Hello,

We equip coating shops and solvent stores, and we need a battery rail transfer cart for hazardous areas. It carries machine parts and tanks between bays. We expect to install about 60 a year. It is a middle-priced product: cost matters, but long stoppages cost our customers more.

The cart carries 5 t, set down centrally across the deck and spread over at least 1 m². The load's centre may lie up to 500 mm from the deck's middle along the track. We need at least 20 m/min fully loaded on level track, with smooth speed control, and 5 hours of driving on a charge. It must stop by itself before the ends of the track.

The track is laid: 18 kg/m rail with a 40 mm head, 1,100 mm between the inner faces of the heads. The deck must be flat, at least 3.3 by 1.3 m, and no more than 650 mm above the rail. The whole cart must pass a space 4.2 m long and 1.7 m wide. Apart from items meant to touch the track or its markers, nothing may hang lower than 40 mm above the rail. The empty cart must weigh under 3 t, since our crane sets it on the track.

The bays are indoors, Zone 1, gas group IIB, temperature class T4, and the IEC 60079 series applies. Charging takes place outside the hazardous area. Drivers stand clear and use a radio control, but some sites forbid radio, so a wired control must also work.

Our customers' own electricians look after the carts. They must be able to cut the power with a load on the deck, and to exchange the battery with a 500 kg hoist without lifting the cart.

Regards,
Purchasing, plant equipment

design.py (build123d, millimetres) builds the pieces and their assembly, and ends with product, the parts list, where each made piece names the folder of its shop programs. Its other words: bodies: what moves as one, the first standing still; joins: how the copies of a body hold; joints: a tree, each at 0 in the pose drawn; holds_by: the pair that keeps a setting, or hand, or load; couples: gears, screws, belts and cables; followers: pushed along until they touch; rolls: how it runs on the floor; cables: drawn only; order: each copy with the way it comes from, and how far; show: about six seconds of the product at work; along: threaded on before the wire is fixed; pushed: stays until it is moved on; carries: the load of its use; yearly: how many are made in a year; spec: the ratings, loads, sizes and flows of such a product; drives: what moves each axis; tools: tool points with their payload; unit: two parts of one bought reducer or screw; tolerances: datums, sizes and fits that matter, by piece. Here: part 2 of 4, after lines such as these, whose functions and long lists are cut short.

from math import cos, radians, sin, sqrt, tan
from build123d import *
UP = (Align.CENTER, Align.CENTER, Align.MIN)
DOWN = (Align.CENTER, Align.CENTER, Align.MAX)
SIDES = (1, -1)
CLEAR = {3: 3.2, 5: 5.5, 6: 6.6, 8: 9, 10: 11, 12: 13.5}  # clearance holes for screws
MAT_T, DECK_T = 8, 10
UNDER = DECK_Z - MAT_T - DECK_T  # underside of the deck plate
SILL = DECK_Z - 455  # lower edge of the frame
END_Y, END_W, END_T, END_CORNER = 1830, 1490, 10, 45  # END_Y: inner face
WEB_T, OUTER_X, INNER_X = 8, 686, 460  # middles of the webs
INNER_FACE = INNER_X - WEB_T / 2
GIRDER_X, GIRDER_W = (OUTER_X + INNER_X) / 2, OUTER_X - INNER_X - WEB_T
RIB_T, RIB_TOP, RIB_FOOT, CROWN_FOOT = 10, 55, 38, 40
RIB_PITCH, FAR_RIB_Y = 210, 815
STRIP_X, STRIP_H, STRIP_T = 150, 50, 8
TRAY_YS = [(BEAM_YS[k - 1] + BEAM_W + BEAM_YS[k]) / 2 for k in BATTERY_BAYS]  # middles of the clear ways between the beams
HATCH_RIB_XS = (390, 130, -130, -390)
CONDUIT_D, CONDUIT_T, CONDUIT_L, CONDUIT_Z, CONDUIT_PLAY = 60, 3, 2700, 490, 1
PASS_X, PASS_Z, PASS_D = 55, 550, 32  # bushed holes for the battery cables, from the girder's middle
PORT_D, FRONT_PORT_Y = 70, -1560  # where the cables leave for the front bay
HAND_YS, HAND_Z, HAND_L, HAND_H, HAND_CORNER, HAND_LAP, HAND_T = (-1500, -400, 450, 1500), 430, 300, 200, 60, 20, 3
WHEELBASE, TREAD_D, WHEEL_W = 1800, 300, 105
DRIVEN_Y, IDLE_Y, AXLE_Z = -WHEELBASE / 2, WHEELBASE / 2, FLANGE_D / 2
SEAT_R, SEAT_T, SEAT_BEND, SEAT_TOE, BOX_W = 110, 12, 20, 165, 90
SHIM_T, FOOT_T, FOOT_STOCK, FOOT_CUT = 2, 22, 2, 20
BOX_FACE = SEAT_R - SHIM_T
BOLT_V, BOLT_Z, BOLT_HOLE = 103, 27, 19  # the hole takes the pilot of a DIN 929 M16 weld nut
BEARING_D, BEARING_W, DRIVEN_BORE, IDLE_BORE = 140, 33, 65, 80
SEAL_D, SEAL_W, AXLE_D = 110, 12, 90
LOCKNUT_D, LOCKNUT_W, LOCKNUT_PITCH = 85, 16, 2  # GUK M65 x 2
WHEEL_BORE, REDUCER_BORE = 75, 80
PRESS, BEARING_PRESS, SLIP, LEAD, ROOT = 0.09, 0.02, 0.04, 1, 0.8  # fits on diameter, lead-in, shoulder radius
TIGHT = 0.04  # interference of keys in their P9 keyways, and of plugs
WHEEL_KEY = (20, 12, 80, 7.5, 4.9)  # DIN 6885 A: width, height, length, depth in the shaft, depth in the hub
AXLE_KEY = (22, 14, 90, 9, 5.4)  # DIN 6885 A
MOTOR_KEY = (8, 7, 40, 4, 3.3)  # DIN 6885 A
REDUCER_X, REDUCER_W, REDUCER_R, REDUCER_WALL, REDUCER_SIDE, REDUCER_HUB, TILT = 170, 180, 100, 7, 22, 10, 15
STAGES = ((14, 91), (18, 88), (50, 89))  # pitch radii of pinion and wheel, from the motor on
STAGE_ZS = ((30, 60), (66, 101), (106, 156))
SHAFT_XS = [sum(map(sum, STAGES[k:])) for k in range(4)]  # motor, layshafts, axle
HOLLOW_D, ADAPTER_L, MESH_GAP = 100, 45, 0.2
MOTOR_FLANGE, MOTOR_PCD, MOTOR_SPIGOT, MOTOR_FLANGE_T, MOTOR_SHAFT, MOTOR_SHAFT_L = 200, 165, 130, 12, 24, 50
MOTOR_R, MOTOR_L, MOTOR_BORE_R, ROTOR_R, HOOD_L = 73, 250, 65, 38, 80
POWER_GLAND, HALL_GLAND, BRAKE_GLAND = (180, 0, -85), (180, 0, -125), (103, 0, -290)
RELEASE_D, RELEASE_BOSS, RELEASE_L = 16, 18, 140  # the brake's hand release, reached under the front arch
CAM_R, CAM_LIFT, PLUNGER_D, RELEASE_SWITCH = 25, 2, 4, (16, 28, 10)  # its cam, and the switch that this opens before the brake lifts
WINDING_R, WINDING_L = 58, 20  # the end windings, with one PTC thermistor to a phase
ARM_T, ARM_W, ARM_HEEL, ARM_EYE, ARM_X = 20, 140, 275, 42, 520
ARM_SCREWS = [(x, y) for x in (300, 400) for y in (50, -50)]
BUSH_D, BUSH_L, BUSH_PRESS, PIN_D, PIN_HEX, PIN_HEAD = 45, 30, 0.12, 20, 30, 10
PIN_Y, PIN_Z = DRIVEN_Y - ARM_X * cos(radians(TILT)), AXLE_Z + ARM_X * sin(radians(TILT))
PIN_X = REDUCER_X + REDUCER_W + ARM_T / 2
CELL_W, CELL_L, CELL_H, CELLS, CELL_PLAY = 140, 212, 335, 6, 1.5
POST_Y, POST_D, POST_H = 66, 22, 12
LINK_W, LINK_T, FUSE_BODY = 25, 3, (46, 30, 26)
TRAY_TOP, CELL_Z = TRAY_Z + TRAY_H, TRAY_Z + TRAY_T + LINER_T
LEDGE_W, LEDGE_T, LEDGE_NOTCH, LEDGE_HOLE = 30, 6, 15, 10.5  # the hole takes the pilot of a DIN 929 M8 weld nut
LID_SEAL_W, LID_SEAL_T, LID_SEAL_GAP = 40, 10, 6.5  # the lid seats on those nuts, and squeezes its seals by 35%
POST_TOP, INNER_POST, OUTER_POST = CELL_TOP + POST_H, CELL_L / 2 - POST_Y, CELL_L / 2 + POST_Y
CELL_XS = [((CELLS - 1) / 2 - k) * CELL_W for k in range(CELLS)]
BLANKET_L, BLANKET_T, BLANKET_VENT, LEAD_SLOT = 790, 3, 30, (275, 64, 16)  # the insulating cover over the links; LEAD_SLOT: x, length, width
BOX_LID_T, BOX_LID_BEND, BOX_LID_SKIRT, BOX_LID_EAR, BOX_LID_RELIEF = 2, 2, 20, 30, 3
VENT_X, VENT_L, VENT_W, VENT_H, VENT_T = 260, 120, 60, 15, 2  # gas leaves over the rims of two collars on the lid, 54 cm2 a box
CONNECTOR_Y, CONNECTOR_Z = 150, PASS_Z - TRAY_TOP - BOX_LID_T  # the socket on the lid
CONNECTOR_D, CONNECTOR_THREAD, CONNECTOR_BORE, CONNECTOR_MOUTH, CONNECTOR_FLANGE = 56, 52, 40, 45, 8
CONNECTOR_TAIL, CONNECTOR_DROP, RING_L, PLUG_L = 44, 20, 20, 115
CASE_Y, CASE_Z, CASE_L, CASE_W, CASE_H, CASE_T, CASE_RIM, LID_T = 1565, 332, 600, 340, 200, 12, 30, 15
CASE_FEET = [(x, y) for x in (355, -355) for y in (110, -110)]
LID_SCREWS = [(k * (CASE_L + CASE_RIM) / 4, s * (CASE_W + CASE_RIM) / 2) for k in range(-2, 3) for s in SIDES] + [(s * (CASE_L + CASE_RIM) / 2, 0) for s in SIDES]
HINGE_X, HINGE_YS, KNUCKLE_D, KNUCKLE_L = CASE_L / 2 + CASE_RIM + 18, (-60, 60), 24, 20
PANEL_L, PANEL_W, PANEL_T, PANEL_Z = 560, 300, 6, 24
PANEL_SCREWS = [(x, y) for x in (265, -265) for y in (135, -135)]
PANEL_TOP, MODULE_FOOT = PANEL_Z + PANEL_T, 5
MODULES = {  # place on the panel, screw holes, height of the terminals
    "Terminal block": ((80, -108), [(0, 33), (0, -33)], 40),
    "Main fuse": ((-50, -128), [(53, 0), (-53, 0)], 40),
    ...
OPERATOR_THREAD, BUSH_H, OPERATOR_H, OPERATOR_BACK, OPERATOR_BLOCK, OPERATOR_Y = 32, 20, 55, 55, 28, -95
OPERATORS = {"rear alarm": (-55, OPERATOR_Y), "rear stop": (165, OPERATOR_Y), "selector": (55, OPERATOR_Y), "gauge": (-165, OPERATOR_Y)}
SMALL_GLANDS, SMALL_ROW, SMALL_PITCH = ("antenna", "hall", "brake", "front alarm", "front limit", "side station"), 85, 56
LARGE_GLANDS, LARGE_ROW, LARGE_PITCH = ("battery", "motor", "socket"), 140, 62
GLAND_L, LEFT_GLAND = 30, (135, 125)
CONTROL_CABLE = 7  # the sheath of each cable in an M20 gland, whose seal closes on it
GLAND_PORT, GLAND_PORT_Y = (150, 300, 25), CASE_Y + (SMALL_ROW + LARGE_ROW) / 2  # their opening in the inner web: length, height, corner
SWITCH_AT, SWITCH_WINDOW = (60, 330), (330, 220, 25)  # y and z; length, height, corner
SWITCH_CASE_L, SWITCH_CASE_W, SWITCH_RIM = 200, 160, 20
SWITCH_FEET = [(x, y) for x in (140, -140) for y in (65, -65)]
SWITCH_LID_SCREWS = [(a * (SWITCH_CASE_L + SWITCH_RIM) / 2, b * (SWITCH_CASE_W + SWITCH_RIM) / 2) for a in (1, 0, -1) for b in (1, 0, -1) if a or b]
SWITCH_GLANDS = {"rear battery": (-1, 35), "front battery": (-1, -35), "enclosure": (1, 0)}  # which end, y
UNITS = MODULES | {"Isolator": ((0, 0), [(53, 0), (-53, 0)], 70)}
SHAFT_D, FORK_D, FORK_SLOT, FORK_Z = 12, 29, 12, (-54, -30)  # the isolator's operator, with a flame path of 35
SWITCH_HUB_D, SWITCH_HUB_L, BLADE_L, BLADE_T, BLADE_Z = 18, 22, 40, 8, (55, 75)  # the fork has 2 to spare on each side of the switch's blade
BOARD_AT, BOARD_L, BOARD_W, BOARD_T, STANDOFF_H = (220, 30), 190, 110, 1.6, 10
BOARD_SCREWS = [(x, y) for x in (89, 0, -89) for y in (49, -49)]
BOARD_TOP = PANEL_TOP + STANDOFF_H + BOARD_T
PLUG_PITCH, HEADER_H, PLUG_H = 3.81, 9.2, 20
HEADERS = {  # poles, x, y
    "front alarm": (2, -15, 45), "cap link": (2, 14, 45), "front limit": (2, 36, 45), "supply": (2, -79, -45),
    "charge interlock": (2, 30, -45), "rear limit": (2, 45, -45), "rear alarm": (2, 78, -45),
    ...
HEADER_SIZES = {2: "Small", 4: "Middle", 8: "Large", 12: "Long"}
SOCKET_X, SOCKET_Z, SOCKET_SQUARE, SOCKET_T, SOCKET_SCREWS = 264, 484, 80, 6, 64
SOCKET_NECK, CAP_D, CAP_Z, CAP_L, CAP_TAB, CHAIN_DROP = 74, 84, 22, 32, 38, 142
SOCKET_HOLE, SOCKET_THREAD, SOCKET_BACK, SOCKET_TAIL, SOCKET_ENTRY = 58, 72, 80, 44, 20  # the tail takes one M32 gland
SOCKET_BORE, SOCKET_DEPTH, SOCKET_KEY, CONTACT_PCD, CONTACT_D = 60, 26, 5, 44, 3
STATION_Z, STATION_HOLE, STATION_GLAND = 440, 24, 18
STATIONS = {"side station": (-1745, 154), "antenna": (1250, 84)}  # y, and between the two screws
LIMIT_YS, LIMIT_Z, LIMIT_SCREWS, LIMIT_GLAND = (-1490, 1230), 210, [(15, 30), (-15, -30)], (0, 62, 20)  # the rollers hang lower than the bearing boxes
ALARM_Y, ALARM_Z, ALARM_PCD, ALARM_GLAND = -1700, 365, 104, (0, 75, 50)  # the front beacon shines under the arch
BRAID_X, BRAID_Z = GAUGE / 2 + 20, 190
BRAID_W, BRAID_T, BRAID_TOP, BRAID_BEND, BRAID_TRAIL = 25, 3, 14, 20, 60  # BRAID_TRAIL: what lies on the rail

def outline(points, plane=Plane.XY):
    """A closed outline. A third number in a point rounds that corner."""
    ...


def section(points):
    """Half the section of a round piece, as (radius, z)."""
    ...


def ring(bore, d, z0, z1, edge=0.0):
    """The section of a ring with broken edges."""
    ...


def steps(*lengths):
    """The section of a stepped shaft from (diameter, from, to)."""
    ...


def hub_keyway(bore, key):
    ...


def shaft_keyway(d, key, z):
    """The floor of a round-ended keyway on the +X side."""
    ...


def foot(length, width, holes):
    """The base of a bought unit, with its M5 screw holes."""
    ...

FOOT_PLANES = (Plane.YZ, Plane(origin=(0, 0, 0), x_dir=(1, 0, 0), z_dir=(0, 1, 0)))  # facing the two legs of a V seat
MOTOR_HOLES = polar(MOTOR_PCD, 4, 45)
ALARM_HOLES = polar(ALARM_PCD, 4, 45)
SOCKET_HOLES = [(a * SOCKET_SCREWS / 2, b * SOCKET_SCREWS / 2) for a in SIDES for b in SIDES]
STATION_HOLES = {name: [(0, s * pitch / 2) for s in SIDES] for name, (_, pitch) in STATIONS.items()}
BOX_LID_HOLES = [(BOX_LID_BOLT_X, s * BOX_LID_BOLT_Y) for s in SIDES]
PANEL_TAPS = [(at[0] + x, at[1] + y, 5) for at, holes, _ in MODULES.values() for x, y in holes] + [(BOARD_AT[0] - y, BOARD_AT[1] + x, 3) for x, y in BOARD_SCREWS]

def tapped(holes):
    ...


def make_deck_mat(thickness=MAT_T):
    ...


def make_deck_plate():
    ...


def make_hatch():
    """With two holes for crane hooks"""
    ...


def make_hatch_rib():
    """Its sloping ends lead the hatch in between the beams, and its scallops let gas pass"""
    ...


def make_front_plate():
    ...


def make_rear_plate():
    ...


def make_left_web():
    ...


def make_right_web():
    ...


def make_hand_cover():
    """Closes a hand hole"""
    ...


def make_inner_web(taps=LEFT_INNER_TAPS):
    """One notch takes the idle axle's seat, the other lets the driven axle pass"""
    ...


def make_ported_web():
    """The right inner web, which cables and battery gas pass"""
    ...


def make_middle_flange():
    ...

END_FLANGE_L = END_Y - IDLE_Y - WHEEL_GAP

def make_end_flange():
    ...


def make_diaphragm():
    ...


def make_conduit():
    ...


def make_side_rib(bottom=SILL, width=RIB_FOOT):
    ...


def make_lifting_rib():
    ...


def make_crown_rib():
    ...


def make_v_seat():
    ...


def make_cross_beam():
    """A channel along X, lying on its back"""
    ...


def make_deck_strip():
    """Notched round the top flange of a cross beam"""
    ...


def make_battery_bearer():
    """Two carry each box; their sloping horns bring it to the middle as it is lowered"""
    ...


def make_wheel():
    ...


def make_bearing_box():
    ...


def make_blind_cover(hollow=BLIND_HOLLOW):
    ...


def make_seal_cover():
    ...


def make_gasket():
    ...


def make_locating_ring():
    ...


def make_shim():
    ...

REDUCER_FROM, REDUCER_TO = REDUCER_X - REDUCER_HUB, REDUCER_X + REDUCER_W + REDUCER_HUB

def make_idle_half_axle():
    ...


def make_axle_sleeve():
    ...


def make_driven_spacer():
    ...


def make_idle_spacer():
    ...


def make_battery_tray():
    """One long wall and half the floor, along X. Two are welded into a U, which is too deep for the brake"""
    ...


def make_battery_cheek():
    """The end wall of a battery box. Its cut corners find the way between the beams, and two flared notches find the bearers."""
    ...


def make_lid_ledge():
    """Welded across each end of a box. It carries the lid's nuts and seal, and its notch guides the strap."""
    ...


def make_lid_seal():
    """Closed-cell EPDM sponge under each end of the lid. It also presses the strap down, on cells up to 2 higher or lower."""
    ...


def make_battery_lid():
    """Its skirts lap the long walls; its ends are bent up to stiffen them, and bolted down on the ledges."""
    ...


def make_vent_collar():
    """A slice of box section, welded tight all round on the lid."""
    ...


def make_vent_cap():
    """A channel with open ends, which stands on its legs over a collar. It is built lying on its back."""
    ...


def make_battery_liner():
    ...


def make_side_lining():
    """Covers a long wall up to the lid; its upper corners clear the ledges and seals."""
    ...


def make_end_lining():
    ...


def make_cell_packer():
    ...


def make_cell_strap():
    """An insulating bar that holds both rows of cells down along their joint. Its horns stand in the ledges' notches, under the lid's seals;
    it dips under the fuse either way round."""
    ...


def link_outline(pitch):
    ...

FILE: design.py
def make_cell_link():
    with BuildPart() as link:
        extrude(link_outline(CELL_W), LINK_T)
    return link.part


def make_cell_blanket():
    """Lies on the post screws and covers all bare metal; open only over the vent plugs, the potted fuse and the two leads."""
    x, length, width = LEAD_SLOT
    with BuildPart() as blanket:
        with BuildSketch():
            RectangleRounded(BLANKET_L, 2 * CELL_L, 10)
            with GridLocations(CELL_W, CELL_L, CELLS, 2):
                Circle(BLANKET_VENT / 2, mode=Mode.SUBTRACT)
            with Locations((CELL_XS[-1], 0)):
                Rectangle(FUSE_BODY[1] + 2, FUSE_BODY[0] + 2, mode=Mode.SUBTRACT)
            with Locations(*[(x, s * INNER_POST) for s in SIDES]):
                SlotOverall(length, width, mode=Mode.SUBTRACT)
        extrude(amount=BLANKET_T)
    return blanket.part


def make_mounting_panel():
    with BuildPart() as panel:
        with BuildSketch():
            RectangleRounded(PANEL_L, PANEL_W, 8)
            with Locations(*PANEL_SCREWS):
                Circle(CLEAR[6] / 2, mode=Mode.SUBTRACT)
            add(tapped(PANEL_TAPS), mode=Mode.SUBTRACT)
        extrude(amount=PANEL_T)
    return panel.part


def make_relay_board():
    with BuildPart() as board:
        with BuildSketch():
            Rectangle(BOARD_L, BOARD_W)
            with Locations(*BOARD_SCREWS):
                Circle(CLEAR[3] / 2, mode=Mode.SUBTRACT)
        extrude(amount=BOARD_T)
    return board.part


# ---------------------------------------------------------------- bought: fasteners and bearings

HEX = {8: (13, 5.3, 6.8), 10: (16, 6.4, 8.4), 12: (18, 7.5, 10.8), 16: (24, 10, 14.8)}  # across flats, head, nut
SOCKET_HEAD = {3: (5.5, 2.5), 5: (8.5, 4), 6: (10, 5), 8: (13, 6), 10: (16, 8), 12: (18, 10), 16: (24, 14)}  # head, key
WELD_NUT = {8: (14, LID_SEAL_GAP, LEDGE_HOLE, 0.9), 16: (24, 13, BOLT_HOLE, 1.8)}  # across flats, height, hole in the plate, pilot's length
WASHER = {8: (8.1, 14.8, 2), 10: (10.7, 16.6, 2.5), 12: (13, 19.5, 2.5), 16: (17, 30, 3)}


def hexagon(across, z=0):
    with BuildSketch(Plane.XY.offset(z)) as sketch:
        RegularPolygon(across / 2, 6, major_radius=False)
    return sketch.sketch


def hex_bolt(d, length):
    across, head, _ = HEX[d]
    with BuildPart() as bolt:
        extrude(hexagon(across), head)
        Cylinder(d / 2, length, align=DOWN)
    return bolt.part


def cap_screw(d, length):
    head, key = SOCKET_HEAD[d]
    with BuildPart() as screw:
        revolve(section([(0, -length), (d / 2, -length), (d / 2, 0), (head / 2, 0), (head / 2, 0.9 * d), (head / 2 - d / 10, d), (0, d)]), Axis.Z)
        extrude(hexagon(key, 0.45 * d), d, mode=Mode.SUBTRACT)
    return screw.part


def lock_nut(d, height):
    across, _, steel = HEX[d]
    with BuildPart() as nut:
        extrude(hexagon(across), steel)
        Cylinder(0.45 * across, height, align=UP)
        Cylinder(d / 2, height, align=UP, mode=Mode.SUBTRACT)
    return nut.part


def weld_nut(d):
    """DIN 929, as welded."""
    across, height, hole, pilot = WELD_NUT[d]
    with BuildPart() as nut:
        extrude(hexagon(across), height)
        Cylinder(hole / 2 - 0.1, pilot, align=DOWN)
        Cylinder(d / 2, 2 * height, mode=Mode.SUBTRACT)
    return nut.part


def shoulder_screw():
    """ISO 7379, 10 x 20 with M8."""
    with BuildPart() as screw:
        revolve(section(steps((8, -13, 0), (10, 0, KNUCKLE_L), (16, KNUCKLE_L, KNUCKLE_L + 7))), Axis.Z)
        extrude(hexagon(5, KNUCKLE_L + 3), 4, mode=Mode.SUBTRACT)
    return screw.part


def plain_ring(bore, d, width):
    with BuildPart() as washer:
        revolve(section(ring(bore, d, 0, width)), Axis.Z)
    return washer.part


def parallel_key(key):
    """Its underside lies at x = 0, its length along Z."""
    width, height, length, _, _ = key
    with BuildPart() as bar:
        with BuildSketch(Plane.YZ):
            SlotOverall(length, width, rotation=90)
        extrude(amount=height)
    return bar.part


RACE_R = 62  # the sphere of the outer raceway


def outer_ring():
    with BuildPart() as race:
        revolve(section(ring(100, BEARING_D, -BEARING_W / 2, BEARING_W / 2, 1)), Axis.Z)
        Sphere(RACE_R, mode=Mode.SUBTRACT)
        revolve(section(ring(BEARING_D - 2, BEARING_D, -3, 3)), Axis.Z, mode=Mode.SUBTRACT)  # grease groove
    return race.part


def inner_ring(bore):
    with BuildPart() as race:
        revolve(section(ring(bore, AXLE_D + 6, -BEARING_W / 2, BEARING_W / 2, 1.5)), Axis.Z)
        for side in SIDES:
            revolve(section(ring(AXLE_D, BEARING_D, side * 1.5, side * 14)), Axis.Z)
        Sphere(RACE_R - 0.03, mode=Mode.INTERSECT)
    return race.part


def bearing_nut():
    with BuildPart() as nut:
        revolve(section(ring(DRIVEN_BORE, LOCKNUT_D, 0, LOCKNUT_W, 0.5)), Axis.Z)
        with PolarLocations(LOCKNUT_D / 2, 6):
            Box(6, 7, LOCKNUT_W, align=UP, mode=Mode.SUBTRACT)
    return nut.part


def lip_seal(bore, d, width):
    a, b = bore / 2, d / 2
    with BuildPart() as seal:
        revolve(section([(b, 0), (b, width - 0.8), (b - 0.8, width), (a + 1, width), (a + 1, 4), (a, 3), (a, 2), (a + 3, 2), (a + 3, width - 2), (b - 2, width - 2), (b - 2, 0)]), Axis.Z)
    return seal.part


def grease_nipple():
    with BuildPart() as nipple:
        Cylinder(5, 5.5, align=DOWN)
        extrude(hexagon(11), 16)
        with Locations(Plane((0, 0, 10), z_dir=(1, 0, 0))):
            Cylinder(2.5, 15, align=UP)
        with Locations((15, 0, 10)):
            Sphere(3.3)
    return nipple.part


def rubber_bush():
    with BuildPart() as bush:
        a, b, h, k = PIN_D / 2, (BUSH_D + BUSH_PRESS) / 2, BUSH_L / 2, ARM_T / 2
        revolve(section([(a, -h), (a + 3, -h), (a + 3, -k - 2), (b - 2, -k), (b, -k), (b, k), (b - 2, k), (a + 3, k + 2), (a + 3, h), (a, h)]), Axis.Z)
    return bush.part


# ---------------------------------------------------------------- bought: reducer and brake motor

SMALL_BEARING, INPUT_BEARING, OUTPUT_BEARING, OUTPUT_SEAL = (25, 52, 15), (40, 68, 15), (HOLLOW_D, 140, 20), (HOLLOW_D - 1, 120, 12)
FAR_SIDE = REDUCER_W - REDUCER_SIDE
LAY_FROM, LAY_TO = REDUCER_SIDE - SMALL_BEARING[2], FAR_SIDE + SMALL_BEARING[2]
JOURNAL = SMALL_BEARING[0] - SLIP


def gear(stage, which):
    """A pinion (0) or wheel (1) as its pitch cylinder: (diameter, from, to)."""
    return (2 * STAGES[stage][which] - MESH_GAP, *STAGE_ZS[stage])


def reducer_case():
    motor_x = SHAFT_XS[0]
    with BuildPart() as case:
        with BuildSketch():
            SlotCenterPoint((motor_x / 2, 0), (motor_x, 0), 2 * REDUCER_R)
        extrude(amount=REDUCER_W)
        fillet(case.edges().filter_by(Plane.XY), 8)
        with Locations((0, 0, -REDUCER_HUB)):  # output hubs
            Cylinder(78, REDUCER_TO - REDUCER_FROM, align=UP)
        with Locations(*[(x, 0, -4) for x in SHAFT_XS[1:3]]):  # bearing caps
            Cylinder(36, 4, align=UP)
        with Locations((motor_x, 0, -ADAPTER_L)):  # motor adapter
            Cylinder(MOTOR_FLANGE / 2, 18, align=UP)
            Cylinder(64, ADAPTER_L, align=UP)
            Cylinder(MOTOR_SPIGOT / 2, 4, align=UP, mode=Mode.SUBTRACT)
            Cylinder(INPUT_BEARING[0] / 2 + 0.5, ADAPTER_L + REDUCER_SIDE, align=UP, mode=Mode.SUBTRACT)
            with Locations(*MOTOR_HOLES):
                Cylinder(5, 18, align=UP, mode=Mode.SUBTRACT)
        with BuildSketch(Plane.XZ.offset(REDUCER_R)):  # filler and breather
            with Locations((SHAFT_XS[2], REDUCER_W / 2), (SHAFT_XS[1], REDUCER_W / 2)):
                RegularPolygon(13, 6)
        extrude(amount=14)
        with BuildSketch(Plane.XY.offset(REDUCER_SIDE)):  # oil room
            SlotCenterPoint((motor_x / 2, 0), (motor_x, 0), 2 * (REDUCER_R - REDUCER_WALL))
        extrude(amount=FAR_SIDE - REDUCER_SIDE, mode=Mode.SUBTRACT)
        with Locations(*[(x, 0, z) for x in SHAFT_XS[1:3] for z in (LAY_FROM, FAR_SIDE)], (motor_x, 0, FAR_SIDE)):
            Cylinder(SMALL_BEARING[1] / 2, SMALL_BEARING[2], align=UP, mode=Mode.SUBTRACT)
        with Locations((motor_x, 0, LAY_FROM)):
            Cylinder(INPUT_BEARING[1] / 2, INPUT_BEARING[2], align=UP, mode=Mode.SUBTRACT)
        with Locations((0, 0, REDUCER_W / 2)):
            Cylinder(OUTPUT_BEARING[1] / 2, FAR_SIDE - REDUCER_SIDE + 2 * OUTPUT_BEARING[2], mode=Mode.SUBTRACT)
            Cylinder(OUTPUT_SEAL[1] / 2, REDUCER_TO - REDUCER_FROM, mode=Mode.SUBTRACT)
        with Locations(*[(x, y, REDUCER_W) for x, y in ARM_SCREWS]):
            Hole(6, 19)
    return case.part


def reducer_input():
    hub, (_, z0, z1) = INPUT_BEARING[0] - SLIP, gear(0, 0)
    with BuildPart() as shaft:
        revolve(section(steps((hub, 5 - ADAPTER_L, REDUCER_SIDE + 0.1), (hub + 6, REDUCER_SIDE + 0.1, z0 - 2), (27, z0 - 2, z0), gear(0, 0),
                              (27, z1, FAR_SIDE - 0.1), (JOURNAL, FAR_SIDE - 0.1, LAY_TO - 0.5))), Axis.Z)
        with BuildSketch(Plane.XY.offset(-ADAPTER_L)):
            Circle(MOTOR_SHAFT / 2)
            add(hub_keyway(MOTOR_SHAFT, MOTOR_KEY))
        extrude(amount=MOTOR_SHAFT_L + 2, mode=Mode.SUBTRACT)
    return shaft.part


def layshaft(stage):
    """Carries the wheel of one stage and the pinion of the next."""
    wheel, pinion, neck = gear(stage, 1), gear(stage + 1, 0), 28
    with BuildPart() as shaft:
        revolve(section(steps((JOURNAL, LAY_FROM + 0.5, REDUCER_SIDE + 0.1), (neck, REDUCER_SIDE + 0.1, wheel[1]), wheel, (neck + 4, wheel[2], pinion[1]), pinion,
                              (neck, pinion[2], FAR_SIDE - 0.1), (JOURNAL, FAR_SIDE - 0.1, LAY_TO - 0.5))), Axis.Z)
    return shaft.part


def reducer_output():
    wheel, hollow = gear(2, 1), HOLLOW_D - SLIP
    with BuildPart() as shaft:
        revolve(section(steps((hollow, -REDUCER_HUB, wheel[1]), wheel, (hollow, wheel[2], REDUCER_W + REDUCER_HUB))), Axis.Z)
        revolve(section([(0, -REDUCER_HUB), (REDUCER_BORE / 2 + LEAD, -REDUCER_HUB), (REDUCER_BORE / 2, LEAD - REDUCER_HUB),
                         (REDUCER_BORE / 2, 2 * REDUCER_W), (0, 2 * REDUCER_W)]), Axis.Z, mode=Mode.SUBTRACT)
        extrude(hub_keyway(REDUCER_BORE, AXLE_KEY), 2 * REDUCER_W, both=True, mode=Mode.SUBTRACT)
    return shaft.part


MOTOR_BEARING_ZS, CORE_ZS, DISC_T = (-35, -240), (-185, -75), 10


def motor_housing():
    with BuildPart() as housing:
        revolve(section(steps((2 * MOTOR_R, -MOTOR_L, -MOTOR_FLANGE_T), (MOTOR_FLANGE, -MOTOR_FLANGE_T, 0), (MOTOR_SPIGOT - SLIP, 0, 3.5))), Axis.Z)
        with BuildSketch(Plane.XY.offset(-45)):  # cooling fins, open along the flange screws
            with Locations(*[Rot(0, 0, a) * Pos(MOTOR_R + 8, 0) for a in range(30, 345, 15) if a % 90 != 45]):
                Rectangle(22, 4)
        extrude(amount=60 - MOTOR_L)
        with Locations((105, 0, -105)):  # terminal box and its glands
            Box(90, 84, 90)
        with BuildSketch(Plane.YZ.offset(150)):
            for (_, y, z), d in ((POWER_GLAND, 32), (HALL_GLAND, 24)):
                with Locations((y, z)):
                    RegularPolygon(d / 2, 6, major_radius=False, rotation=0)
        extrude(amount=POWER_GLAND[0] - 150)
        near, far = MOTOR_BEARING_ZS
        revolve(section(steps((26, -MOTOR_L, far), (SMALL_BEARING[1], far, far + 15), (2 * MOTOR_BORE_R, far + 15, near),
                              (SMALL_BEARING[1], near, near + 15), (26, near + 15, 4))), Axis.Z, mode=Mode.SUBTRACT)
        with Locations(*MOTOR_HOLES):
            Cylinder(5.5, MOTOR_FLANGE_T, align=DOWN, mode=Mode.SUBTRACT)
    return housing.part


def motor_stator():
    (z0, z1), bore, r, end = CORE_ZS, ROTOR_R + 0.5, WINDING_R, WINDING_L
    with BuildPart() as stator:
        revolve(section([(bore, z0), (bore + 3, z0), (bore + 3, z0 - end, 6), (r, z0 - end, 6), (r, z0), (MOTOR_BORE_R, z0), (MOTOR_BORE_R, z1),
                         (r, z1), (r, z1 + end, 6), (bore + 3, z1 + end, 6), (bore + 3, z1), (bore, z1)]), Axis.Z)
    return stator.part


def thermistor():
    """Laced to the end winding and impregnated with it."""
    with BuildPart() as bead:
        with BuildSketch(Plane.XY.offset(CORE_ZS[1] + WINDING_L)):
            with Locations((WINDING_R - 8, 0)):
                SlotOverall(12, 3, rotation=90)
        extrude(amount=3)
    return bead.part


def motor_rotor():
    (near, far), (z0, z1) = MOTOR_BEARING_ZS, CORE_ZS
    with BuildPart() as rotor:
        revolve(section(steps((JOURNAL, -MOTOR_L - 20, far + 15.1), (31, far + 15.1, z0), (2 * ROTOR_R, z0, z1), (31, z1, near - 0.1),
                              (JOURNAL, near - 0.1, 0), (MOTOR_SHAFT - SLIP, 0, MOTOR_SHAFT_L))), Axis.Z)
        extrude(shaft_keyway(MOTOR_SHAFT, MOTOR_KEY, MOTOR_SHAFT_L / 2), MOTOR_KEY[1], mode=Mode.SUBTRACT)
    return rotor.part


def brake_magnet():
    """Coil body, springs and armature, standing on three sleeves round the disc."""
    with BuildPart() as magnet:
        revolve(section(ring(40, 127, -58, -DISC_T - 1)), Axis.Z)
        with PolarLocations(56, 3):
            Cylinder(6, DISC_T + 1, align=DOWN)
    return magnet.part


def brake_hood():
    with BuildPart() as hood:
        revolve(section([(0, -HOOD_L), (MOTOR_R, -HOOD_L, 12), (MOTOR_R, 0), (MOTOR_R - 7, 0), (MOTOR_R - 7, 7 - HOOD_L, 5), (0, 7 - HOOD_L)]), Axis.Z)
        with BuildSketch(Plane.YZ.offset(MOTOR_R - 4)):
            with Locations((0, BRAKE_GLAND[2] + MOTOR_L)):
                RegularPolygon(12, 6, major_radius=False)
        extrude(amount=BRAKE_GLAND[0] - MOTOR_R + 4)
        with Locations((0, 0, -HOOD_L - RELEASE_BOSS)):  # flame path of the hand release
            Cylinder(RELEASE_D + 2, RELEASE_BOSS, align=UP)
            Cylinder(RELEASE_D / 2 + 0.05, HOOD_L, align=UP, mode=Mode.SUBTRACT)
    return hood.part


def brake_lever():
    """Turned down, its cam lifts the armature and stays there, so that a dead cart can be towed. The release switch then bars the drive."""
    z = -HOOD_L - RELEASE_BOSS
    with BuildPart() as lever:
        revolve(section(steps((2 * RELEASE_D, z - 12, z), (RELEASE_D, z, 7.1 - HOOD_L), (2 * CAM_R, 7.1 - HOOD_L, 21 - HOOD_L))), Axis.Z)
        with Locations((CAM_R, 0, 7 - HOOD_L)):  # the flat on which the switch's plunger rests
            Box(2 * CAM_LIFT, 2 * CAM_R, 15, align=UP, mode=Mode.SUBTRACT)
        with BuildSketch(Plane.XY.offset(z - 12)):
            SlotCenterPoint((RELEASE_L / 2, 0), (RELEASE_L, 0), 20)
        extrude(amount=8)
    return lever.part


PLUNGER = Plane((CAM_R - CAM_LIFT, 0, 7 - HOOD_L + RELEASE_SWITCH[2] / 2), z_dir=(1, 0, 0))  # at its tip, facing away from the cam


def release_switch():
    """Under the brake's hood. Its contact is closed only while the lever is home, and is forced open by the cam."""
    with BuildPart() as body:
        with Locations((CAM_R + 2, 0, 7 - HOOD_L)):
            Box(*RELEASE_SWITCH, align=(Align.MIN, Align.CENTER, Align.MIN))
        with Locations(PLUNGER):
            Cylinder(PLUNGER_D / 2 + 0.05, 15, align=UP, mode=Mode.SUBTRACT)
    return body.part


def release_plunger():
    with BuildPart() as pin:
        revolve(section([(0, 0), (PLUNGER_D / 2, 0, 1.5), (PLUNGER_D / 2, 12), (0, 12)]), Axis.Z)
    return pin.part


# ---------------------------------------------------------------- bought: electrics

def cell():
    with BuildPart() as body:
        with BuildSketch():
            RectangleRounded(CELL_W - 1, CELL_L - 1, 5)
        extrude(amount=CELL_H)
        with Locations((0, 0, CELL_H)):
            Cylinder(14, 16, align=UP)  # flame-arresting vent plug
            with Locations((0, POST_Y)):  # collar of the plus post
                Cylinder(POST_D / 2 + 4, 3, align=UP)
            with GridLocations(0, 2 * POST_Y, 1, 2):
                Cylinder(POST_D / 2, POST_H, align=UP)
                with Locations((0, 0, POST_H)):
                    Cylinder(5, 18, align=DOWN, mode=Mode.SUBTRACT)
    return body.part


def battery_fuse():
    """Potted, and bolted between the two rows of cells so that it guards both leads; 80 between its screws, as in DIN 43653."""
    with BuildPart() as fuse:
        extrude(link_outline(2 * INNER_POST), LINK_T)
        Box(*FUSE_BODY, align=UP)
    return fuse.part


MOUTH = Plane((0, -CONNECTOR_MOUTH, CONNECTOR_Z), x_dir=(1, 0, 0), z_dir=(0, -1, 0))  # of the battery socket, facing its plug
PLUG_NOSE = 15


def connector_nose(d):
    """A flat keys the battery plug."""
    with BuildSketch() as sketch:
        Circle(d / 2)
        with Locations((0, d / 2)):
            Rectangle(d, 6, mode=Mode.SUBTRACT)
    return sketch.sketch


def battery_socket():
    """An angled flange socket, whose tail passes the lid."""
    with BuildPart() as body:
        with BuildSketch():
            RectangleRounded(SOCKET_SQUARE, SOCKET_SQUARE, 8)
            add(tapped([(x, y, 5) for x, y in SOCKET_HOLES]), mode=Mode.SUBTRACT)
        extrude(amount=CONNECTOR_FLANGE)
        with Locations((0, 0, -CONNECTOR_DROP)):
            Cylinder(CONNECTOR_TAIL / 2, CONNECTOR_DROP + CONNECTOR_Z, align=UP)
        with Locations(MOUTH):
            Cylinder(CONNECTOR_D / 2, CONNECTOR_MOUTH + 30, align=DOWN)
            Cylinder(CONNECTOR_THREAD / 2, RING_L, align=UP)
        extrude(MOUTH.offset(-PLUG_NOSE) * connector_nose(CONNECTOR_BORE), PLUG_NOSE + RING_L, mode=Mode.SUBTRACT)
    return body.part


def battery_plug():
    """Its contacts part while its nose is still in the flame path."""
    with BuildPart() as body:
        revolve(section([(CONNECTOR_THREAD / 2, 0), (30, 0), (30, RING_L + 10), (22, RING_L + 12), (22, PLUG_L - 25), (16, PLUG_L - 22), (16, PLUG_L),
                         (0, PLUG_L), (0, RING_L), (CONNECTOR_THREAD / 2, RING_L)]), Axis.Z)
        extrude(Plane.XY.offset(1 - PLUG_NOSE) * connector_nose(CONNECTOR_BORE - 0.1), PLUG_NOSE + RING_L)
        with PolarLocations(34, 10):  # finger grips
            Cylinder(5.5, RING_L + 12, align=UP, mode=Mode.SUBTRACT)
    return body.part


LUG_TIP = (-40, 0, LINK_T)


def cable_lug():
    with BuildPart() as lug:
        with BuildSketch():
            SlotCenterPoint((-6, 0), (0, 0), 20)
            Circle(5.25, mode=Mode.SUBTRACT)
        extrude(amount=LINK_T)
        with Locations(Plane(LUG_TIP, z_dir=(1, 0, 0))):
            Cylinder(5.8, 24, align=UP)
    return lug.part


def gland_planes():
    """Each entry of the enclosure, facing outward."""
    planes = {name: Plane((CASE_L / 2, (k - (len(row) - 1) / 2) * pitch, z), (0, 1, 0), (1, 0, 0))
              for row, z, pitch in ((SMALL_GLANDS, SMALL_ROW, SMALL_PITCH), (LARGE_GLANDS, LARGE_ROW, LARGE_PITCH)) for k, name in enumerate(row)}
    return planes | {"rear limit": Plane((-CASE_L / 2, *LEFT_GLAND), (0, 1, 0), (-1, 0, 0))}


ENTRIES = gland_planes()
ENTRY_THREAD = dict.fromkeys(ENTRIES, 20) | {"motor": 25, "battery": 32, "socket": 32}
SWITCH_ENTRIES = {name: Plane((end * SWITCH_CASE_L / 2, y, LARGE_ROW), (0, 1, 0), (end, 0, 0)) for name, (end, y) in SWITCH_GLANDS.items()}
HINGES = [Plane((HINGE_X, y, CASE_H + LID_T / 2), (1, 0, 0), (0, -1, 0)) for y in HINGE_YS]  # facing up, between the case's knuckle and the lid's

def knuckle(root, bore):
    """Seen along the hinge's pin. root: how far the middle of its arm lies from the lid's middle."""
    with BuildSketch() as sketch:
        Circle(KNUCKLE_D / 2)
        with Locations((0, root)):
            Rectangle(HINGE_X - CASE_L / 2 - CASE_RIM + 2, LID_T, align=(Align.MAX, Align.CENTER))
        Circle(bore / 2, mode=Mode.SUBTRACT)
    return sketch.sketch


def flameproof_case(length, width, rim, screws, screw_d, feet, bolt_d, foot_w):
    with BuildPart() as case:
        with BuildSketch():
            RectangleRounded(length, width, 18)
        extrude(amount=CASE_H)
        with BuildSketch(Plane.XY.offset(CASE_H)):  # flame path
            RectangleRounded(length + 2 * rim, width + 2 * rim, 18)
            with Locations(*screws):
                Circle(screw_d / 2, mode=Mode.SUBTRACT)
        extrude(amount=-LID_T)
        with BuildSketch():  # feet
            for x, y in feet:
                SlotCenterPoint((0.8 * x, y), (x, y), foot_w)
            with Locations(*feet):
                Circle(CLEAR[bolt_d] / 2, mode=Mode.SUBTRACT)
        extrude(amount=LID_T)
        with BuildSketch(Plane.XY.offset(CASE_T)):
            RectangleRounded(length - 2 * CASE_T, width - 2 * CASE_T, 6)
        extrude(amount=CASE_H, mode=Mode.SUBTRACT)
    return case.part


def enclosure():
    with BuildPart() as case:
        add(flameproof_case(CASE_L, CASE_W, CASE_RIM, LID_SCREWS, 10, CASE_FEET, 12, 44))
        with BuildSketch(Plane.XY.offset(CASE_T)):  # panel bosses
            with Locations(*PANEL_SCREWS):
                Circle(10)
                Circle(3, mode=Mode.SUBTRACT)
        extrude(amount=PANEL_Z - CASE_T)
        for name, plane in ENTRIES.items():
            with Locations(plane):
                Cylinder(ENTRY_THREAD[name] / 2, CASE_T, align=DOWN, mode=Mode.SUBTRACT)
        for plane in HINGES:
            extrude(plane * knuckle(-LID_T, 8), -KNUCKLE_L)
    return case.part


def enclosure_lid():
    with BuildPart() as lid:
        with BuildSketch():
            RectangleRounded(CASE_L + 2 * CASE_RIM, CASE_W + 2 * CASE_RIM, 18)
            with Locations(*LID_SCREWS):
                Circle(5.5, mode=Mode.SUBTRACT)
            with Locations(*OPERATORS.values()):
                Circle(OPERATOR_THREAD / 2, mode=Mode.SUBTRACT)
        extrude(amount=LID_T)
        with Locations((0, 0, LID_T)), GridLocations(110, 0, 5, 1):
            Box(10, CASE_W - 30, 12, align=UP)
        for plane in HINGES:  # loose on their pins, so that the screws draw the flame path shut
            extrude(Pos(0, 0, -CASE_H) * (plane * knuckle(0, 10.5)), KNUCKLE_L - 0.5)
    return lid.part


def isolator_case():
    with BuildPart() as case:
        add(flameproof_case(SWITCH_CASE_L, SWITCH_CASE_W, SWITCH_RIM, SWITCH_LID_SCREWS, 8, SWITCH_FEET, 8, 28))
        with BuildSketch(Plane.XY.offset(CASE_T)):  # two pads for the switch
            with Locations(*UNITS["Isolator"][1]):
                SlotOverall(90, 20, rotation=90)
                Circle(2.5, mode=Mode.SUBTRACT)
        extrude(amount=PANEL_TOP - CASE_T)
        with Locations(*SWITCH_ENTRIES.values()):
            Cylinder(ENTRY_THREAD["battery"] / 2, CASE_T, align=DOWN, mode=Mode.SUBTRACT)
    return case.part


def isolator_lid():
    with BuildPart() as lid:
        with BuildSketch():
            RectangleRounded(SWITCH_CASE_L + 2 * SWITCH_RIM, SWITCH_CASE_W + 2 * SWITCH_RIM, 18)
            Circle(OPERATOR_THREAD / 2, mode=Mode.SUBTRACT)
            with Locations(*SWITCH_LID_SCREWS):
                Circle(CLEAR[8] / 2, mode=Mode.SUBTRACT)
        extrude(amount=LID_T)
    return lid.part


def gland(thread, bore):
    with BuildPart() as body:
        revolve(section(ring(bore, thread, -CASE_T, 0)), Axis.Z)
        revolve(section(ring(bore, thread + 3, 0, GLAND_L, 1)), Axis.Z)
        for z in (0, 14):
            extrude(hexagon(thread + 6, z), 8)
        Cylinder(bore / 2, 3 * GLAND_L, mode=Mode.SUBTRACT)
    return body.part


def grommet(bore, hole, plate):
    with BuildPart() as bush:
        a, b = bore / 2, hole / 2
        revolve(section([(a, -3), (b + 3, -3), (b + 3, 0), (b, 0), (b, plate), (b + 1, plate), (b - 1, plate + 3), (a, plate + 3)]), Axis.Z)
    return bush.part


def edge_trim():
    """A U-section of rubber round the opening at the glands."""
    length, height, corner = GLAND_PORT
    with BuildPart() as trim:
        for over, z, thickness in ((4, -2, 2), (0, 0, WEB_T), (1.5, WEB_T, 2)):
            with BuildSketch(Plane.XY.offset(z)):
                RectangleRounded(length + 2 * over, height + 2 * over, corner + over)
                RectangleRounded(length - 6, height - 6, corner - 3, mode=Mode.SUBTRACT)
            extrude(amount=thickness)
    return trim.part


def conduit_bush():
    """Two barbs grip the tube's raw bore."""
    bore = CONDUIT_D / 2 - CONDUIT_T
    barbs = [point for z in (-16, -8) for point in ((bore - 0.5, z), (bore + 0.5, z + 6), (bore - 0.5, z + 6))]
    with BuildPart() as bush:
        revolve(section([(bore - 2, -16), *barbs, (bore - 0.5, 0), (CONDUIT_D / 2, 0), (CONDUIT_D / 2, 4), (bore - 2, 4, 3)]), Axis.Z)
    return bush.part


TERMINALS = {  # on top of each module
    "Terminal block": {"battery": (25, 0), "plus": (-35, -14), "minus": (-35, 14)},
    "Main fuse": {"in": (30, 0), "out": (-35, 0)},
    "Charge fuse": {"in": (25, 0), "out": (-25, 0)},
    "Control fuse": {"in": (25, 0), "out": (-25, 0)},
    "Isolator": {"plus in": (-30, 33), "link": (-30, 0), "minus in": (-30, -33), "plus out": (30, 33), "minus out": (30, -33)},
    "Safety relay": {"board": (0, -30)},
    "Thermistor relay": {"board": (0, -30), "sensor": (0, 30)},
    "Contactor": {"in": (-18, 12), "out": (18, 12), "coil": (18, -13)},
    "Charge contactor": {"in": (18, 12), "plus": (-18, 12), "minus": (-18, -13), "mirror": (18, -13)},
    "Precharge resistor": {"in": (-15, 0), "out": (15, 0)},
    "Motor controller": {"plus": (-45, -60), "minus": (-45, 5), "motor": (0, -60), "hall": (45, -72), "command": (45, -20), "logic": (45, 20)},
    "Converter": {"plus": (-25, -22), "minus": (-25, 22), "out": (30, -22)},
    "Radio receiver": {"out": (15, 15), "antenna": (0, -22)},
}


def module(name, base, body, fins=0):
    """A bought module: foot, housing, cooling fins and terminals."""
    _, holes, top = UNITS[name]
    with BuildPart() as unit:
        extrude(foot(*base, holes), MODULE_FOOT)
        with BuildSketch():
            RectangleRounded(*body, 4)
        extrude(amount=top - 8)
        if fins:
            with Locations((0, 0, top - 8)), GridLocations(8, 0, fins, 1):
                Box(3, 0.55 * body[1], 5, align=UP)
        with Locations(*[(x, y, top - 8) for x, y in TERMINALS[name].values()]):
            Cylinder(8, 8, align=UP)
        if name == "Isolator":  # takes its hub
            with Locations((0, 0, top - 8)):
                Cylinder(SWITCH_HUB_D / 2 + 0.05, SWITCH_HUB_L, align=DOWN, mode=Mode.SUBTRACT)
                with Locations((0, 0, -SWITCH_HUB_L)):
                    Cylinder(SWITCH_HUB_D / 2 + 3.1, 6.1, mode=Mode.SUBTRACT)
    return unit.part


def isolator_hub():
    """Its blade stands in the operator's fork, and lies level when off."""
    z, (z0, z1), y = UNITS["Isolator"][2], BLADE_Z, BLADE_T / 2
    with BuildPart() as hub:
        revolve(section(steps((SWITCH_HUB_D + 6, z - SWITCH_HUB_L - 11, z - SWITCH_HUB_L - 5), (SWITCH_HUB_D, z - SWITCH_HUB_L - 5, z + z0))), Axis.Z)
        extrude(outline([(-y, z + z0), (y, z + z0), (y, z + z1 - 3), (y - 2, z + z1), (2 - y, z + z1), (-y, z + z1 - 3)], Plane.YZ), BLADE_L / 2, both=True)
    return hub.part


def standoff():
    with BuildPart() as post:
        extrude(hexagon(5.5), STANDOFF_H)
        Cylinder(1.5, 6, align=DOWN)
        with Locations((0, 0, STANDOFF_H)):
            Cylinder(1.5, 7, align=DOWN, mode=Mode.SUBTRACT)
    return post.part


def plug_outline(poles, over=0):
    """Two cut corners key the plug."""
    x, y = (poles * PLUG_PITCH + over) / 2, 2.6 + over / 2
    return outline([(-x, -y), (x, -y), (x, y - 1.2), (x - 1.2, y), (1.2 - x, y), (-x, y - 1.2)])


def header(poles):
    with BuildPart() as socket:
        Box(poles * PLUG_PITCH + 1.6, 7.2, HEADER_H, align=UP)
        extrude(plug_outline(poles).moved(Pos(0, 0, 2)), HEADER_H, dir=(0, 0, 1), mode=Mode.SUBTRACT)
    return socket.part


def plug(poles):
    with BuildPart() as body:
        extrude(plug_outline(poles, TIGHT).moved(Pos(0, 0, 2)), HEADER_H - 2, dir=(0, 0, 1))
        with Locations((0, 0, HEADER_H)):
            Box(poles * PLUG_PITCH + 0.8, 11, PLUG_H - HEADER_H, align=UP)
    return body.part


def socket():
    with BuildPart() as body:
        with BuildSketch():
            RectangleRounded(SOCKET_SQUARE, SOCKET_SQUARE, 8)
            with Locations(*SOCKET_HOLES):
                Circle(CLEAR[5] / 2, mode=Mode.SUBTRACT)
        extrude(amount=SOCKET_T)
        top = CAP_Z + CAP_L - 8
        revolve(section(steps((SOCKET_TAIL, -SOCKET_BACK, -55), (SOCKET_HOLE - 1, -55, 0), (SOCKET_NECK, 0, 12), (SOCKET_NECK - 6, 12, 15),
                              (SOCKET_NECK, 15, CAP_Z), (SOCKET_THREAD, CAP_Z, top))), Axis.Z)
        with Locations((0, 0, top)):  # the plug's flame path, with a key
            Cylinder(SOCKET_BORE / 2, SOCKET_DEPTH, align=DOWN, mode=Mode.SUBTRACT)
            with Locations((0, SOCKET_BORE / 2)):
                Box(SOCKET_KEY, SOCKET_KEY, SOCKET_DEPTH, align=DOWN)
        # sleeves sunk in the insulator: two for charging, two for its pilot, two for the cap's link, eleven for the pendant, and earth
        with Locations((0, 0, top - SOCKET_DEPTH)):
            with GridLocations(20, 0, 2, 1):
                Cylinder(3, 25, align=DOWN, mode=Mode.SUBTRACT)
            with PolarLocations(CONTACT_PCD / 2, 16):
                Cylinder(CONTACT_D / 2, 20, align=DOWN, mode=Mode.SUBTRACT)
        with Locations((0, 0, -SOCKET_BACK)):  # cable entry
            Cylinder(ENTRY_THREAD["socket"] / 2, SOCKET_ENTRY, align=UP, mode=Mode.SUBTRACT)
    return body.part


def socket_cap():
    """A bridging cap: its knurled ring turns on a keyed insert with two linked pins. They are drawn in one"""
    r, bore, mouth = CAP_D / 2, SOCKET_THREAD / 2, CAP_L - 8
    with BuildPart() as cap:
        revolve(section([(bore, 0), (r - 1, 0), (r, 1), (r, CAP_L, 4), (24, CAP_L), (23, CAP_L - 3), (8, CAP_L - 3),
                         (8, CAP_L + 1), (4, CAP_L + 1), (4, CAP_L + 4, 2), (0, CAP_L + 4), (0, mouth), (bore, mouth)]), Axis.Z)
        with BuildSketch():  # straight knurl
            with PolarLocations(r, 48):
                Rectangle(1.2, 1.2, rotation=45)
        extrude(amount=CAP_L, mode=Mode.SUBTRACT)
        with BuildSketch(Plane.XY.offset(CAP_L)):  # the chain's tab, under the rivet
            SlotCenterPoint((0, -CAP_TAB / 2), (0, -CAP_TAB), 9)
            with Locations((0, -CAP_TAB)):
                Circle(2, mode=Mode.SUBTRACT)
        extrude(amount=1)
        with BuildSketch(Plane.XY.offset(mouth)):  # the insert
            Circle(SOCKET_BORE / 2 - 0.05)
            with Locations((0, SOCKET_BORE / 2)):
                Rectangle(SOCKET_KEY + 0.2, SOCKET_KEY + 0.2, mode=Mode.SUBTRACT)
        extrude(amount=1 - SOCKET_DEPTH)
        with BuildSketch(Plane.XY.offset(mouth)):  # its pins
            with PolarLocations(CONTACT_PCD / 2, 2):
                Circle(CONTACT_D / 2)
        extrude(amount=-SOCKET_DEPTH - 8)
    return cap.part


def station(name):
    """A small flameproof housing for the outside of a plate"""
    pitch = STATIONS[name][1]
    with BuildPart() as unit:
        extrude(foot(60, pitch + 16, STATION_HOLES[name]), MODULE_FOOT)
        with BuildSketch():
            RectangleRounded(60, pitch - 16, 8)
        extrude(amount=30)
        Cylinder(STATION_HOLE / 2 - 1, STATION_GLAND, align=DOWN)  # its cable gland passes through the plate
    return unit.part


def side_station():
    """A stop button above, a flashing lens below."""
    with BuildPart() as unit:
        add(station("side station"))
        for y, head in ((36, [(14, 30), (14, 40), (20, 42), (20, 52, 7), (0, 52)]), (-36, [(28, 30), (28, 56, 18), (0, 56)])):
            revolve(Pos(0, y) * section([(0, 30), *head]), Axis((0, y, 0), (0, 0, 1)))
    return unit.part


def antenna():
    with BuildPart() as unit:
        add(station("antenna"))
        revolve(section([(0, 30), (28, 30), (24, 56, 12), (0, 56)]), Axis.Z)
    return unit.part


def operator(head, back=OPERATOR_BACK):
    """A threaded flameproof bush for the enclosure's lid, with a round head given as a section and a contact block behind"""
    r, block = OPERATOR_THREAD / 2, [(0, -back), (OPERATOR_BLOCK / 2, -back)]
    with BuildPart() as unit:
        revolve(section([*block, *[(OPERATOR_BLOCK / 2, -LID_T)] * (back > LID_T), (r, -LID_T), (r, 0), (r + 2, 0), (r + 2, BUSH_H), *head]), Axis.Z)
        extrude(hexagon(41), 8)
    return unit.part


def stop_button():
    return operator([(12, BUSH_H), (12, 42), (20, 44), (20, OPERATOR_H, 7), (0, OPERATOR_H)])


def rear_beacon():
    return operator([(36, BUSH_H), (36, 28), (33, 28), (33, OPERATOR_H, 22), (0, OPERATOR_H)])


def charge_gauge():
    return operator([(28, BUSH_H), (28, 38), (24, 38), (24, 35), (0, 35)])


def selector():
    with BuildPart() as unit:
        add(operator([(14, BUSH_H), (14, 28), (0, 28)]))
        with BuildSketch(Plane.XY.offset(28)):
            SlotOverall(36, 10, rotation=90)
        extrude(amount=16)
    return unit.part


def handle_bush():
    with BuildPart() as bush:
        add(operator([(0, BUSH_H)], LID_T))
        Cylinder(SHAFT_D / 2 + 0.05, 2 * OPERATOR_H, mode=Mode.SUBTRACT)
    return bush.part


def isolator_handle():
    (z0, z1), y = FORK_Z, FORK_SLOT / 2
    with BuildPart() as handle:
        revolve(section(steps((FORK_D, z0, z1), (SHAFT_D + 8, z1, -LID_T - 0.1), (SHAFT_D, -LID_T - 0.1, BUSH_H), (52, BUSH_H, BUSH_H + 6))), Axis.Z)
        extrude(outline([(-y - 2, z0), (y + 2, z0), (y, z0 + 2), (y, z1 - 6), (-y, z1 - 6), (-y, z0 + 2)], Plane.YZ), FORK_D, both=True, mode=Mode.SUBTRACT)
        with BuildSketch(Plane.XY.offset(BUSH_H + 1)):
            SlotOverall(70, 16)
        extrude(amount=27)
    return handle.part


def limit_switch():
    with BuildPart() as switch:
        extrude(foot(42, 72, LIMIT_SCREWS), MODULE_FOOT)
        with Locations((0, 0, 0)):
            Box(40, 46, 40, align=UP)
        with Locations((0, -45, 20)):  # head
            Box(18, 50, 30)
        with Locations((0, -60, 35)):
            Cylinder(7, 11, align=UP)
        with Locations((0, -107, 42)):  # lever and roller
            Box(12, 100, 4, align=UP)
        with Locations((0, -153, 32)):
            Cylinder(11, 10, align=UP)
        with Locations(Plane(LIMIT_GLAND, z_dir=(0, -1, 0))):
            Cylinder(9, 40, align=UP)
    return switch.part


def alarm():
    with BuildPart() as beacon:
        revolve(section([(0, 0), (60, 0), (60, 8), (42, 8), (42, 100), (44, 100), (44, 112), (35, 112), (35, 195, 30), (0, 195)]), Axis.Z)
        for z in (135, 160):  # ribs of the lens
            revolve(section(ring(68, 75, z, z + 4)), Axis.Z)
        with Locations(Plane(ALARM_GLAND, z_dir=(0, -1, 0))):
            Cylinder(12, 40, align=UP)
        with Locations(*ALARM_HOLES):
            Cylinder(3.3, 8, align=UP, mode=Mode.SUBTRACT)
    return beacon.part


def earthing_braid():
    """It hangs from its screw, and its end trails limply on the rail"""
    t, rail, tip = BRAID_T, AXLE_Z - TREAD_D / 2 - BRAID_Z, -BRAID_BEND - BRAID_TRAIL
    with BuildPart() as braid:
        extrude(outline([(BRAID_TOP, 0), (rail + t, 0, BRAID_BEND), (rail + t, tip), (rail, tip), (rail, t, BRAID_BEND + t), (BRAID_TOP, t)], Plane.YZ), BRAID_W / 2, both=True)
        fillet(braid.edges().filter_by(Axis.Z).group_by(Axis.Y)[-1], 4)
        with Locations((0, 0, t)):
            Hole(4.25, t)
    return braid.part


# ---------------------------------------------------------------- places

def facing(origin, z_dir, x_dir):
    return Plane(origin=origin, x_dir=x_dir, z_dir=z_dir).location


def along(x, thickness=0):
    """For a plate that stands along the cart, centred on x."""
    return Plane.YZ.offset(x - thickness / 2).location


def across(y, thickness, x=0):
    """For a plate that stands across the cart, centred on y."""
    return facing((x, y + thickness / 2, 0), (0, -1, 0), (1, 0, 0))


def rib_at(side, x, y):
    """For a rib that stands out toward side from the web whose middle is at x."""
    return facing((x + side * WEB_T / 2, y + side * RIB_T / 2, 0), (0, -side, 0), (side, 0, 0))


def on_axle(side, y, x=0):
    """Z outward along an axle, keyways up."""
    return facing((side * x, y, AXLE_Z), (side, 0, 0), (0, 0, 1))


def in_keyway(side, y, keyway):
    d, key, x = keyway
    return on_axle(side, y, x) * Pos(d / 2 - key[3], 0, 0)


def flip(z=0):
    return Pos(0, 0, z) * Rot(180, 0, 0)


HALVES = [(side, y) for y in (DRIVEN_Y, IDLE_Y) for side in SIDES]
BOXES = [facing((side * (OUTER_X if y == DRIVEN_Y else INNER_X), y, AXLE_Z), (side, 0, 0), (0, side, 1)) for side, y in HALVES]
TURN_OVER = facing((0, 0, 0), (0, 0, -1), (0, 1, 0))  # half a turn about the box's upright
INNER_FACES = [box * TURN_OVER * Pos(0, 0, BOX_W / 2) for box in BOXES]
OUTER_FACES = [box * Pos(0, 0, BOX_W / 2) for box in BOXES]
BOX_FACES = [face for pair in zip(INNER_FACES, OUTER_FACES) for face in pair]
SEALED_FACES = INNER_FACES + OUTER_FACES[2:]
FEET = [box * plane.location for box in BOXES for plane in FOOT_PLANES]
BOLTS = [place * Pos(-BOLT_V, s * BOLT_Z, 0) for place in FEET for s in SIDES]
REDUCER = facing((REDUCER_X, DRIVEN_Y, AXLE_Z), (1, 0, 0), (0, -cos(radians(TILT)), sin(radians(TILT))))
SHAFTS = [REDUCER * Pos(x, 0, 0) for x in SHAFT_XS]
MOTOR = SHAFTS[0] * Pos(0, 0, -ADAPTER_L)
BRAKE = MOTOR * Pos(0, 0, -MOTOR_L)
PIN = facing((PIN_X - BUSH_L / 2, PIN_Y, PIN_Z), (1, 0, 0), (0, 1, 0))
CHEEKS = [Pos(0, y, 0) * Rot(0, 0, turn) for y in TRAY_YS for turn in (0, 180)]
CELL_LUGS = [Pos(CELL_XS[0], y + s * INNER_POST, POST_TOP) for y in TRAY_YS for s in (-1, 1)]  # minus and plus of each box
CONNECTORS = [Pos(0, y + CONNECTOR_Y, TRAY_TOP + BOX_LID_T) for y in TRAY_YS]
BOX_LID_BOLTS = [place * Pos(x, y, TRAY_TOP + BOX_LID_T) for place in CHEEKS for x, y in BOX_LID_HOLES]
VENTS = [place * Pos(VENT_X, 0, TRAY_TOP + BOX_LID_T) for place in CHEEKS]
DIAPHRAGM_YS = [y + s * RIB_PITCH for y in (DRIVEN_Y, IDLE_Y) for s in (-1, 1)]
PASSES = [(GIRDER_X + PASS_X, y, PASS_Z) for y in DIAPHRAGM_YS[1:]]
HAND_COVERS = [along(OUTER_X + WEB_T / 2) * Pos(y, HAND_Z) for y in HAND_YS]
CASE = facing((0, CASE_Y, CASE_Z), (0, 1, 0), (1, 0, 0))
ON_PANEL = {name: CASE * Pos(*at, PANEL_TOP) for name, (at, _, _) in MODULES.items()}
ON_LID = {name: CASE * Pos(*at, CASE_H + LID_T) for name, at in OPERATORS.items()}
SWITCH_CASE = along(INNER_X + WEB_T / 2) * Pos(*SWITCH_AT)
ISOLATOR, HANDLE = SWITCH_CASE * Pos(0, 0, PANEL_TOP), SWITCH_CASE * Pos(0, 0, CASE_H + LID_T)
BOARD = CASE * Pos(*BOARD_AT, BOARD_TOP - BOARD_T) * Rot(0, 0, 90)
ON_BOARD = {name: BOARD * Pos(x, y, BOARD_T) for name, (_, x, y) in HEADERS.items()}
SOCKET = facing((SOCKET_X, -END_Y - END_T, SOCKET_Z), (0, -1, 0), (1, 0, 0))
ON_WEB = {name: along(OUTER_X + WEB_T / 2) * Pos(y, STATION_Z) for name, (y, _) in STATIONS.items()}
LIMITS = [facing((side * INNER_FACE, y, LIMIT_Z), (-side, 0, 0), (0, -side, 0)) for side, y in zip(SIDES, LIMIT_YS)]
ALARM = facing((0, ALARM_Y, ALARM_Z), (0, 0, -1), (-1, 0, 0))
BRAIDS = [facing((side * BRAID_X, END_Y + END_T, BRAID_Z), (0, 1, 0), (-1, 0, 0)) for side in SIDES]  # one for each rail


if __name__ == "__main__":
    lifting_rib, side_rib, crown_rib, v_seat = make_lifting_rib(), make_side_rib(), make_crown_rib(), make_v_seat()
    middle_flange, end_flange, diaphragm, cross_beam = make_middle_flange(), make_end_flange(), make_diaphragm(), make_cross_beam()
    deck_strip, hatch, hatch_rib, bearer, hand_cover = make_deck_strip(), make_hatch(), make_hatch_rib(), make_battery_bearer(), make_hand_cover()
    wheel, bearing_box, blind_cover, seal_cover = make_wheel(), make_bearing_box(), make_blind_cover(), make_seal_cover()
    gasket, locating_ring, shim, idle_half, axle_sleeve = make_gasket(), make_locating_ring(), make_shim(), make_idle_half_axle(), make_axle_sleeve()
    driven_spacer, idle_spacer = make_driven_spacer(), make_idle_spacer()
    tray, cheek, liner, strap, box_lid = make_battery_tray(), make_battery_cheek(), make_battery_liner(), make_cell_strap(), make_battery_lid()
    ledge, ledge_nut, lid_seal, vent_collar, vent_cap = make_lid_ledge(), weld_nut(8), make_lid_seal(), make_vent_collar(), make_vent_cap()
    side_lining, end_lining, packer = make_side_lining(), make_end_lining(), make_cell_packer()
    cell_link, blanket, traction_cell, lug, box_fuse = make_cell_link(), make_cell_blanket(), cell(), cable_lug(), battery_fuse()
    box_socket, box_plug, bush, port_bush = battery_socket(), battery_plug(), grommet(22, PASS_D, WEB_T), grommet(PORT_D - 8, PORT_D, WEB_T)
    washer_8, washer_10, washer_12 = (plain_ring(*WASHER[d]) for d in (8, 10, 12))
    race, driven_race, idle_race, ring_nut = outer_ring(), inner_ring(DRIVEN_BORE), inner_ring(IDLE_BORE), bearing_nut()
    seal, nipple, wheel_key, axle_key = lip_seal(AXLE_D, SEAL_D + 0.3, SEAL_W), grease_nipple(), parallel_key(WHEEL_KEY), parallel_key(AXLE_KEY)
    small_bearing, output_bearing, output_seal = plain_ring(*SMALL_BEARING), plain_ring(*OUTPUT_BEARING), lip_seal(*OUTPUT_SEAL)
    cover_screw, seat_bolt, seat_washer, seat_nut = hex_bolt(8, 25), cap_screw(16, 65), plain_ring(*WASHER[16]), weld_nut(16)
    arm_screw, motor_screw, post_screw, switch_screw = cap_screw(12, 40), cap_screw(10, 30), hex_bolt(10, 16), cap_screw(5, 16)
    short_bolt, case_bolt, hinge_pin, screw_8, long_screw_8 = hex_bolt(8, 16), cap_screw(12, 30), shoulder_screw(), cap_screw(8, 25), cap_screw(8, 30)
    screw_3, screw_5, long_screw_5, screw_6, post, braid = cap_screw(3, 6), cap_screw(5, 10), cap_screw(5, 12), cap_screw(6, 16), standoff(), earthing_braid()
    small_gland, large_gland, socket_gland, switch, end_bush, ptc = gland(20, CONTROL_CABLE + 0.5), gland(32, 20.5), gland(32, 18.5), limit_switch(), conduit_bush(), thermistor()
    headers, plugs = ({poles: shape(poles) for poles in HEADER_SIZES} for shape in (header, plug))
    sole = BOX_FACE - FOOT_T - WASHER[16][2]

    assembly = Compound(children=[
        Pos(0, 0, UNDER) * make_deck_plate(),  # Deck plate-1
        Pos(0, 0, UNDER + DECK_T) * make_deck_mat(),  # Deck mat-1
        *[Pos(0, y, UNDER) * hatch for y in TRAY_YS],  # Hatch
        *[Pos(0, y, UNDER) * along(x, STRIP_T) * hatch_rib for y in TRAY_YS for x in HATCH_RIB_XS],  # Hatch rib
        across(-END_Y - END_T / 2, END_T) * make_front_plate(),  # Front plate-1
        across(END_Y + END_T / 2, END_T) * make_rear_plate(),  # Rear plate-1
        along(OUTER_X, WEB_T) * make_right_web(),  # Right web-1
        along(-OUTER_X, WEB_T) * make_left_web(),  # Left web-1
        along(INNER_X, WEB_T) * make_ported_web(),  # Ported web-1
        along(-INNER_X, WEB_T) * make_inner_web(),  # Inner web-1
        *[Pos(side * GIRDER_X, 0, SILL) * middle_flange for side in SIDES],  # Middle flange
        *[Pos(side * GIRDER_X, end * (END_Y - END_FLANGE_L / 2), SILL) * end_flange for side in SIDES for end in SIDES],  # End flange
        *[across(y, WEB_T, side * GIRDER_X) * diaphragm for side in SIDES for y in DIAPHRAGM_YS],  # Diaphragm
        facing((GIRDER_X, 0, CONDUIT_Z), (0, 1, 0), (1, 0, 0)) * make_conduit(),  # Conduit-1
